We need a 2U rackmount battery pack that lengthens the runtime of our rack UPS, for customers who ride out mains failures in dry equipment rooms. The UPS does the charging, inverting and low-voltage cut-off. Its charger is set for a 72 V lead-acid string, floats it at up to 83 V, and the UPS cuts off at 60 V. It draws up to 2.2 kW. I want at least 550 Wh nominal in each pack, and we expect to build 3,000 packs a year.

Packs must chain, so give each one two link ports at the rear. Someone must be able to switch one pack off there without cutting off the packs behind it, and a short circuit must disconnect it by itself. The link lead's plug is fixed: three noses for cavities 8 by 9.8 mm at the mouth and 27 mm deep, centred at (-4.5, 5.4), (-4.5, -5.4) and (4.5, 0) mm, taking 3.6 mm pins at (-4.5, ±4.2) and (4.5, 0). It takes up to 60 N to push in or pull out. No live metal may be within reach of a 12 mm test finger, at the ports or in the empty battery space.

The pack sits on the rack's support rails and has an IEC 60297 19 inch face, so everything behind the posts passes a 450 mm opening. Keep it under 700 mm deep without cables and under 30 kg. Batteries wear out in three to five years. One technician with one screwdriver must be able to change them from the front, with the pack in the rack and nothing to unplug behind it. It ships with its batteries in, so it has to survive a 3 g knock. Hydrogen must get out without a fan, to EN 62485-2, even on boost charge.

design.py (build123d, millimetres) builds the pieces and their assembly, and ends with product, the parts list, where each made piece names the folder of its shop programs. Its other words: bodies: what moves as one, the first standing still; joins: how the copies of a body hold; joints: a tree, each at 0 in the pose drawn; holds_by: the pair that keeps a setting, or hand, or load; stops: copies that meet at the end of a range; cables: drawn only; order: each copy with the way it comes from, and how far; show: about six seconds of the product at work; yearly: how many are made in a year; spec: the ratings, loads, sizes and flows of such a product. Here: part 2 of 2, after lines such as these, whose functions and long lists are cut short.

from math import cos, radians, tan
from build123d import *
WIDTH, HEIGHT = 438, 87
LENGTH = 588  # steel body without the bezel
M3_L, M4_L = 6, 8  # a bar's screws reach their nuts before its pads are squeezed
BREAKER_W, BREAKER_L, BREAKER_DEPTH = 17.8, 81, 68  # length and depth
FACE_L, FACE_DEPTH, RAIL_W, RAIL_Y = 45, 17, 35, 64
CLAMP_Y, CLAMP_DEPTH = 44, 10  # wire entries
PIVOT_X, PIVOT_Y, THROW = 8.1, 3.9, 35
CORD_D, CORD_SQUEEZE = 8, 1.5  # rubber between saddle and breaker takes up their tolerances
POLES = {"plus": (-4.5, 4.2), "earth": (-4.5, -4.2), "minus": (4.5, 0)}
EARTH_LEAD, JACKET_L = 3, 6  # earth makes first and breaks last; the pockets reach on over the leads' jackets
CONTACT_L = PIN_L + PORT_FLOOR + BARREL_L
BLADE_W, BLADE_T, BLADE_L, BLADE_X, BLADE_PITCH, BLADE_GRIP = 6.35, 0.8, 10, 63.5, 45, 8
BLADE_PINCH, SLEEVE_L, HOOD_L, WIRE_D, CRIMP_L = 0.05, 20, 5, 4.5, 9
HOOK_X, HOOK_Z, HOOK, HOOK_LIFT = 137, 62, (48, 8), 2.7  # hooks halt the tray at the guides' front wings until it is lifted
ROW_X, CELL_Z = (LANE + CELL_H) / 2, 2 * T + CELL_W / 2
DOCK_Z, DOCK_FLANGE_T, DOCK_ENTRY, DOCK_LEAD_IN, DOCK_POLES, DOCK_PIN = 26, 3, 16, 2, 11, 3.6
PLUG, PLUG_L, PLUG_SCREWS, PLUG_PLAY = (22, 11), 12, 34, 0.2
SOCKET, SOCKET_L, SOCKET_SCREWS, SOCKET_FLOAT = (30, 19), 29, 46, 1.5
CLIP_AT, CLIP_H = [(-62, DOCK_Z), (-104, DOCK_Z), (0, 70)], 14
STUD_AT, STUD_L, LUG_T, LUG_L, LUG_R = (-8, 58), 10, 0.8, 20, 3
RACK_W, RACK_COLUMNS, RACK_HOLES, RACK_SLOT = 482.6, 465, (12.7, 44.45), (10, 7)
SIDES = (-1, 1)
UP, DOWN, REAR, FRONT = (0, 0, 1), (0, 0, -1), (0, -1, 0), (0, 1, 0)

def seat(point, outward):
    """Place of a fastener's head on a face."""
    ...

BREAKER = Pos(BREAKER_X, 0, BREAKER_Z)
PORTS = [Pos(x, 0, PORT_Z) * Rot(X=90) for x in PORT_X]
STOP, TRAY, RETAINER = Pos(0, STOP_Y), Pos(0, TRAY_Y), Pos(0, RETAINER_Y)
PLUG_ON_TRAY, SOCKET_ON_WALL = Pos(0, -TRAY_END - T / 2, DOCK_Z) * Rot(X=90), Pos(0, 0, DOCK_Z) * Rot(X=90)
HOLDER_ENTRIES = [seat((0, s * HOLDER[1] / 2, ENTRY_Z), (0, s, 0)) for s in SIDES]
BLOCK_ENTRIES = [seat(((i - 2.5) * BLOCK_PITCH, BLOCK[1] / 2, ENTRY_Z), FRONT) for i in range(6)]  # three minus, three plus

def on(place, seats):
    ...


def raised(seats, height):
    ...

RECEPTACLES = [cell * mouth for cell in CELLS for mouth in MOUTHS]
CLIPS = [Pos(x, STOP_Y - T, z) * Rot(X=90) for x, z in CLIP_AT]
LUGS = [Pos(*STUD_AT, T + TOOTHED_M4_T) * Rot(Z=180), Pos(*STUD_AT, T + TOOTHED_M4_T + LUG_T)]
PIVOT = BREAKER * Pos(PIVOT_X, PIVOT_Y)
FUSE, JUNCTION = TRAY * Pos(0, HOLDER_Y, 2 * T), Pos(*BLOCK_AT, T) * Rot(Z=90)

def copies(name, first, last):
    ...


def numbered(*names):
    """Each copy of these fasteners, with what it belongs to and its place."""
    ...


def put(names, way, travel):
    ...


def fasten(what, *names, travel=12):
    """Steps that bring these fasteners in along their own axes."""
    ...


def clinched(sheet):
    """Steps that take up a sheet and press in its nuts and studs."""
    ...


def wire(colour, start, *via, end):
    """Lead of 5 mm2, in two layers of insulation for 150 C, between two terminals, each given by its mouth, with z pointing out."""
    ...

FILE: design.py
def wiring():
    """Every crimp and clamp takes one lead."""
    left, right = (-1, 0, 0), (1, 0, 0)
    plus, minus = (raised(RECEPTACLES[i::2], SLEEVE_L) for i in (0, 1))
    line, load = (BREAKER * seat((s * (BREAKER_L / 2 - CLAMP_DEPTH + CRIMP_L), CLAMP_Y, 0), (s, 0, 0)) for s in SIDES)
    plug = [TRAY * PLUG_ON_TRAY * seat((s * DOCK_POLES / 2, 0, -PLUG_L), DOWN) for s in SIDES]
    socket = [STOP * SOCKET_ON_WALL * Pos(s * DOCK_POLES / 2, 0, SOCKET_L) for s in SIDES]
    fuse, block = on(FUSE, HOLDER_ENTRIES), on(JUNCTION, BLOCK_ENTRIES)
    clips = [at.position for at in raised(CLIPS, CLIP_H)]
    loop, bend = BLADE_PITCH / 2, 3.5 * WIRE_D

    def by(mouth, offset, way):
        return mouth.position + offset, way

    def jumper(upper, lower):
        x, y = lower.position.X / 2, lower.position.Y
        return wire("yellow", upper, ((upper.position.X, y + 3 * loop, upper.position.Z), REAR),
                    ((x, y, upper.position.Z), REAR), ((x, y - loop, CELL_Z), DOWN), end=lower)

    def from_port(colour, i, pole, *turns, end):
        mouth = PORTS[i] * seat((*POLES[pole], -CONTACT_L), DOWN)
        return wire(colour, mouth, by(mouth, (0, JACKET_L, 0), FRONT), *[by(mouth, *turn) for turn in turns], end=end)

    return [
        # Two rows of three batteries, with the fuse between them and the plug at their ends
        jumper(plus[1], minus[0]), jumper(plus[2], minus[1]), jumper(minus[5], plus[4]), jumper(minus[4], plus[3]),
        wire("yellow", minus[2], end=fuse[1]),
        wire("yellow", plus[5], by(fuse[1], (bend, -bend, bend), REAR), by(fuse[0], (bend, 0, 1.7 * bend), REAR),
             by(fuse[0], (bend / 2, -bend, 0.85 * bend), (-0.5, 0, -0.85)), end=fuse[0]),
        wire("red", plus[0], end=plug[0]), wire("black", minus[3], end=plug[1]),
        # Plus through the breaker; out of their clips, its two leads let it be lifted clear to tighten its clamps
        wire("red", socket[0], by(socket[0], (-bend, -bend, 0), left), (clips[0], left), (clips[1], left),
             ((line.position.X, clips[1].Y, DOCK_Z), left), by(line, (-loop, bend, -bend), (0, -0.8, 0.6)), end=line),
        wire("red", load, by(load, (bend, loop, bend / 2), FRONT), by(load, (3 * bend, clips[2].Y - CLAMP_Y, bend), right),
             (clips[2], right), end=block[5]),
        from_port("red", 0, "plus", ((2 * bend, 2 * bend, 8), right), ((6 * bend, 2 * bend, 4), right), end=block[4]),
        from_port("red", 1, "plus", ((bend, 1.7 * bend, 4), right), end=block[3]),
        # Minus, and the green-yellow earth leads in one colour
        wire("black", socket[1], by(socket[1], (loop, -2.5 * bend, -4), right), end=block[0]),
        from_port("black", 0, "minus", ((bend, loop, -4), right), ((6 * bend, bend / 2, -loop), right), end=block[1]),
        from_port("black", 1, "minus", ((bend, 1.2 * bend, -10), (0.8, 0, -0.6)), end=block[2]),
        *[from_port("green", i, "earth", ((0, 2 * bend, -loop), DOWN), end=lug * seat((LUG_L, 0, LUG_R + 0.1), right))
          for i, lug in enumerate(LUGS)],
    ]


STEEL, GALVANISED, BLACK = "steel DC01", "galvanised steel DX51D", "#1b1e20 paint"
BREAKER_UNIT = "miniature circuit breaker, 1 pole, 125 V DC 63 A, curve B"
BLIND_RIVET = {"bought": "countersunk blind rivet 3x6, 120 degree head", "material": "cold-heading steel C10C", "finish": BLACK, "set": True}
CLINCHED = ("Clinch nut M3", "Clinch nut M4", "Earth stud", "Stud")

product = {
    "name": "Rackmount battery pack 2U, 72 V 9 Ah",
    "yearly": 3000,
    "pieces": {
        "Chassis": {"folder": "chassis", "material": STEEL, "finish": BLACK},
        "Cover": {"folder": "cover", "material": STEEL, "finish": BLACK},
        "Guide": {"folder": "guide", "material": GALVANISED, "finish": "zinc steel"},
        "Stop wall": {"folder": "stop_wall", "material": GALVANISED, "finish": "zinc steel"},
        "Retainer": {"folder": "retainer", "material": GALVANISED, "finish": "zinc steel"},
        "Tray": {"folder": "tray", "material": GALVANISED, "finish": "zinc steel"},
        "Hold-down bar": {"folder": "bar", "material": GALVANISED, "finish": "zinc steel"},
        "Saddle": {"folder": "saddle", "material": GALVANISED, "finish": "zinc steel"},
        "Rack ear": {"folder": "ear", "material": STEEL, "finish": BLACK},
        "Bezel": {"folder": "bezel", "material": "ABS V0", "finish": "black plastic"},
        "Port housing": {"folder": "port", "material": "PBT-GF30 V0", "finish": "black plastic"},
        "Pad": {"folder": "pad", "material": "foam", "finish": "dark grey foam"},  # soft neoprene foam, squeezed by a third but drawn free
        "Insulator": {"folder": "insulator", "material": "PC V0", "finish": "clear"},
        "Label": {"folder": "label", "material": "PET", "finish": "white plastic"},
        "Battery": {"bought": "sealed lead-acid battery 12 V 9 Ah", "material": "ABS", "finish": "dark grey plastic", "grams": 2650},
        "Push-on terminal": {"bought": "insulated push-on crimp terminal 6.35, tinned, high-current type with steel backing spring, 40 A, for 4 to 6 mm2, with a boot over the tab's root",
                             "material": "brass C260", "finish": "yellow plastic", "grams": 2},
        # The fuse guards leads and contacts against what the 63 A breaker lets pass or lies too far along to see
        "Fuse": {"bought": "cartridge fuse 14x51 gG 40 A 250 V DC, in a pull-out carrier", "material": "PA6 V0", "finish": "grey plastic", "grams": 28},
        "Fuse holder": {"bought": "touch-proof fuse holder 14x51, 50 A, with screw clamps", "material": "PA6 V0", "finish": "black plastic", "grams": 60},
        "Tray plug": {"bought": "drawer connector plug, 2 poles, 125 V DC 50 A, touch-proof crimp sockets", "material": "PBT-GF30 V0", "finish": "black plastic", "grams": 18},
        "Tray socket": {"bought": "drawer connector receptacle, 2 poles, 125 V DC 50 A, touch-proof pins with insulating tips, floating 1.5 mm", "material": "PBT-GF30 V0", "finish": "black plastic", "grams": 28},
        "Distribution block": {"bought": "touch-proof terminal block, 2 poles of three 10 mm2 screw clamps, 57 A", "material": "PA6 V0", "finish": "black plastic", "grams": 60},
        "Breaker": {"bought": BREAKER_UNIT, "material": "PA6 V0", "finish": "white plastic", "grams": 110},
        "Breaker lever": {"bought": BREAKER_UNIT, "material": "PA6 V0", "finish": "#4a8fc4 plastic", "grams": 3},
        "Cushion": {"bought": f"round EPDM rubber profile {CORD_D} x {RAIL_W}, 60 Shore A", "material": "rubber EPDM", "finish": "black rubber", "grams": 2},  # drawn free
        "Contact": {"bought": "crimp pin contact size 8 with retaining clip, 46 A, for 5 to 6 mm2", "material": "copper", "finish": "silver", "grams": 3},
        "Earth contact": {"bought": "first-mate crimp pin contact size 8 with retaining clip, 46 A, for 5 to 6 mm2", "material": "copper", "finish": "silver", "grams": 3},
        "Earth lug": {"bought": "crimp ring terminal for M4 stud, 4 to 6 mm2", "material": "copper", "finish": "tin", "grams": 2},
        "Cable clip": {"bought": "self-adhesive stand-off cable clip for 4.5 mm", "material": "PA6", "finish": "white plastic", "grams": 1},
        "Earth stud": {"bought": f"STUD M4x{STUD_L}"},
        "Earth nut": {"bought": "ISO4032 M4"},
        "Stud": {"bought": f"STUD M4x{STUD_L}"},
        "Nut": {"bought": "ISO4032 M4"},

        "Rivet": BLIND_RIVET,
        "Side rivet": BLIND_RIVET,
        "Floor rivet": BLIND_RIVET,
        "Countersunk screw": {"bought": f"cross-recessed countersunk screw M3x{M3_L}, undercut head, with locking patch",
                              "material": "cold-heading steel C10C", "finish": "zinc steel",
                              "threads": [{"male": True, "d": 3, "pitch": 0.5, "from": [0, 0, -1.2], "to": [0, 0, -M3_L]}]},
        "Clinch nut M3": {"bought": "CLINCH M3"},
        "Clinch nut M4": {"bought": "CLINCH M4"},
        "Washer": {"bought": "ISO7089 M3"},
        "Toothed washer M3": {"bought": "toothed lock washer DIN 6797 A 3.2", "material": "spring steel", "finish": "zinc steel"},
        "Toothed washer M4": {"bought": "toothed lock washer DIN 6797 A 4.3", "material": "spring steel", "finish": "zinc steel"},
        "Screw M3": {"bought": f"ISO7045 M3x{M3_L}"},
        "Screw M4": {"bought": f"ISO7045 M4x{M4_L}"},
    },
    "bodies": {"case": ["Chassis-1"], "lever": ["Breaker lever-1"]},
    "joins": [
        *[[rivet, sheet, "stake"] for rivet, sheet, _ in numbered("Rivet", "Side rivet", "Floor rivet")],
        # Clinched: the sheet flows into an undercut of the nut or stud
        *[[copy, sheet, "press"] for copy, sheet, _ in numbered(*CLINCHED)],
        *[[f"Contact-{i + 1}", f"Port housing-{i // 2 + 1}", "snap"] for i in range(4)],
        *[[f"Earth contact-{i}", f"Port housing-{i}", "snap"] for i in (1, 2)],
        # Rolled spring edges grip the battery's tab, and a dimple latches in its hole
        *[[f"Push-on terminal-{i + 1}", f"Battery-{i // 2 + 1}", "press"] for i in range(12)],
        ["Fuse-1", "Fuse holder-1", "snap"],
        # Pads, clips, insulators and label are self-adhesive
        *[[f"Pad-{i + 1}", f"Hold-down bar-{i // 2 + 1}", "glue"] for i in range(6)],
        *[[name, "Stop wall-1", "glue"] for name in copies("Cable clip", 1, 3)],
        ["Insulator-1", "Tray-1", "glue"], ["Insulator-2", "Cover-1", "glue"], ["Label-1", "Cover-1", "glue"],
    ],
    "joints": [{"name": "switch off", "type": "hinge", "on": "case", "moves": "lever", "at": list(PIVOT.position), "axis": UP,
                "range": [0, 2 * THROW], "holds_by": ["Breaker lever-1", "Breaker-1"]}],
    "stops": [{"joint": "switch off", "at": at, "between": ["Breaker lever-1", "Breaker-1"]} for at in (0, 2 * THROW)],
    "cables": wiring(),

    "order": [
        # The chassis takes its nuts and studs before its sides are folded up and it is coated
        *clinched("Chassis-1"), *fasten("Chassis-1", "Rivet"),
        *[step for guide, s in zip(copies("Guide", 1, 2), SIDES) for step in (
            {"group": guide.lower(), "steps": clinched(guide)},
            {"put": [f"@{guide.lower()}"], "path": [[-10 * s, 0, 0], [0, 0, HEIGHT]]}, *fasten(guide, "Side rivet", "Floor rivet"))],
        # Contacts, lugs, plug and socket come with their leads crimped on
        put(copies("Port housing", 1, 2), REAR, 40), *fasten("ports", "Washer", "Screw M3"),
        put(copies("Contact", 1, 4) + copies("Earth contact", 1, 2), FRONT, 40),
        *fasten("floor", "Toothed washer M4"), put("Earth lug-1", UP, 15), put("Earth lug-2", UP, 15),
        *fasten("lugs", "Toothed washer M4", "Earth nut"),
        {"group": "stop wall", "steps": [
            *clinched("Stop wall-1"), put(["Tray socket-1", *copies("Cable clip", 1, 3)], REAR, 20), *fasten("socket", "Screw M3")]},
        put("@stop wall", UP, HEIGHT), *fasten("wings", "Toothed washer M4", "Screw M4", travel=150),
        *fasten("stop wall", "Toothed washer M4", "Earth nut"),
        put("Distribution block-1", UP, HEIGHT), *fasten("block", "Toothed washer M4", "Nut"),
        {"group": "breaker", "steps": [
            *clinched("Saddle-1"), put("Cushion-1", REAR, 75), put(["Breaker-1", "Breaker lever-1"], REAR, 75)]},
        {"put": ["@breaker"], "path": [[0, 13, 0], [0, 0, 60]]}, *fasten("saddle", "Countersunk screw"),
        {"group": "cover", "steps": [{"put": ["Cover-1"]}, put("Insulator-2", DOWN, 20)]},
        put("@cover", UP, 30), *fasten("lip", "Washer", "Screw M3"), *fasten("skirts", "Toothed washer M3", "Screw M3"),
        *[{"group": f"bar {i}", "steps": [{"put": [f"Hold-down bar-{i}"]}, put(copies("Pad", 2 * i - 1, 2 * i), DOWN, 10)]} for i in (1, 2, 3)],
        # The fuse goes in last: until then the string is two halves of 36 V
        {"group": "tray", "steps": [
            *clinched("Tray-1"), put("Insulator-1", UP, 80), put("Tray plug-1", REAR, 20), *fasten("plug", "Screw M3"),
            put("Fuse holder-1", UP, 80), *fasten("holder", "Toothed washer M4", "Nut"),
            # The terminals come down behind the batteries' tabs, then slide on with their hoods first
            put(copies("Battery", 1, 3), UP, 80),
            {"put": copies("Push-on terminal", 1, 6), "path": [[0, -15, 0], [0, 0, HEIGHT]]},
            put(copies("Battery", 4, 6), UP, 80),
            {"put": copies("Push-on terminal", 7, 12), "path": [[0, -15, 0], [0, 0, HEIGHT]]},
            *[put(f"@bar {i}", UP, 20) for i in (1, 2, 3)], *fasten("bars", "Toothed washer M4", "Screw M4"), put("Fuse-1", UP, 80)]},
        # The tray's hooks are lifted over the guides' front wings on the way in
        {"put": ["@tray"], "path": [[0, 200, 0], [0, 0, HOOK_LIFT], [0, LENGTH - 200, 0]]}, put("Retainer-1", FRONT, 30), *fasten("retainer", "Toothed washer M4", "Screw M4"),
        put("Bezel-1", FRONT, 30), *fasten("bezel", "Screw M4", travel=30),
        put("Rack ear-1", (-1, 0, 0), 20), put("Rack ear-2", (1, 0, 0), 20), *fasten("ears", "Screw M4"),
        put("Label-1", UP, 10),
    ],
    "show": [{"move": {"switch off": angle}, "seconds": 1.5} for angle in (2 * THROW, 0, 2 * THROW, 0)],
    "spec": {
        "volts": 72, "watts": 72 * 37, "size": [RACK_W, None, HEIGHT], "grams": 25000,
        # The rack face is the pair of ears, with one column of holes on each
        "mates": [["Rack ear-1", "rack 19"], ["Rack ear-2", "rack 19"]],
        "work": [{"drive": "switch off", "by": "finger", "out": "switch off", "travel": 2 * THROW}],
        # A plug pushed in and pulled out; a knock of 3 g on one battery and on the loaded tray
        "loads": [{"on": "Port housing-1", "newtons": 60, "way": FRONT}, {"on": "Port housing-2", "newtons": 60, "way": REAR},
                  {"on": "Battery-2", "newtons": 78, "way": UP}, {"on": "Tray-1", "newtons": 530, "way": FRONT}],
    },
}
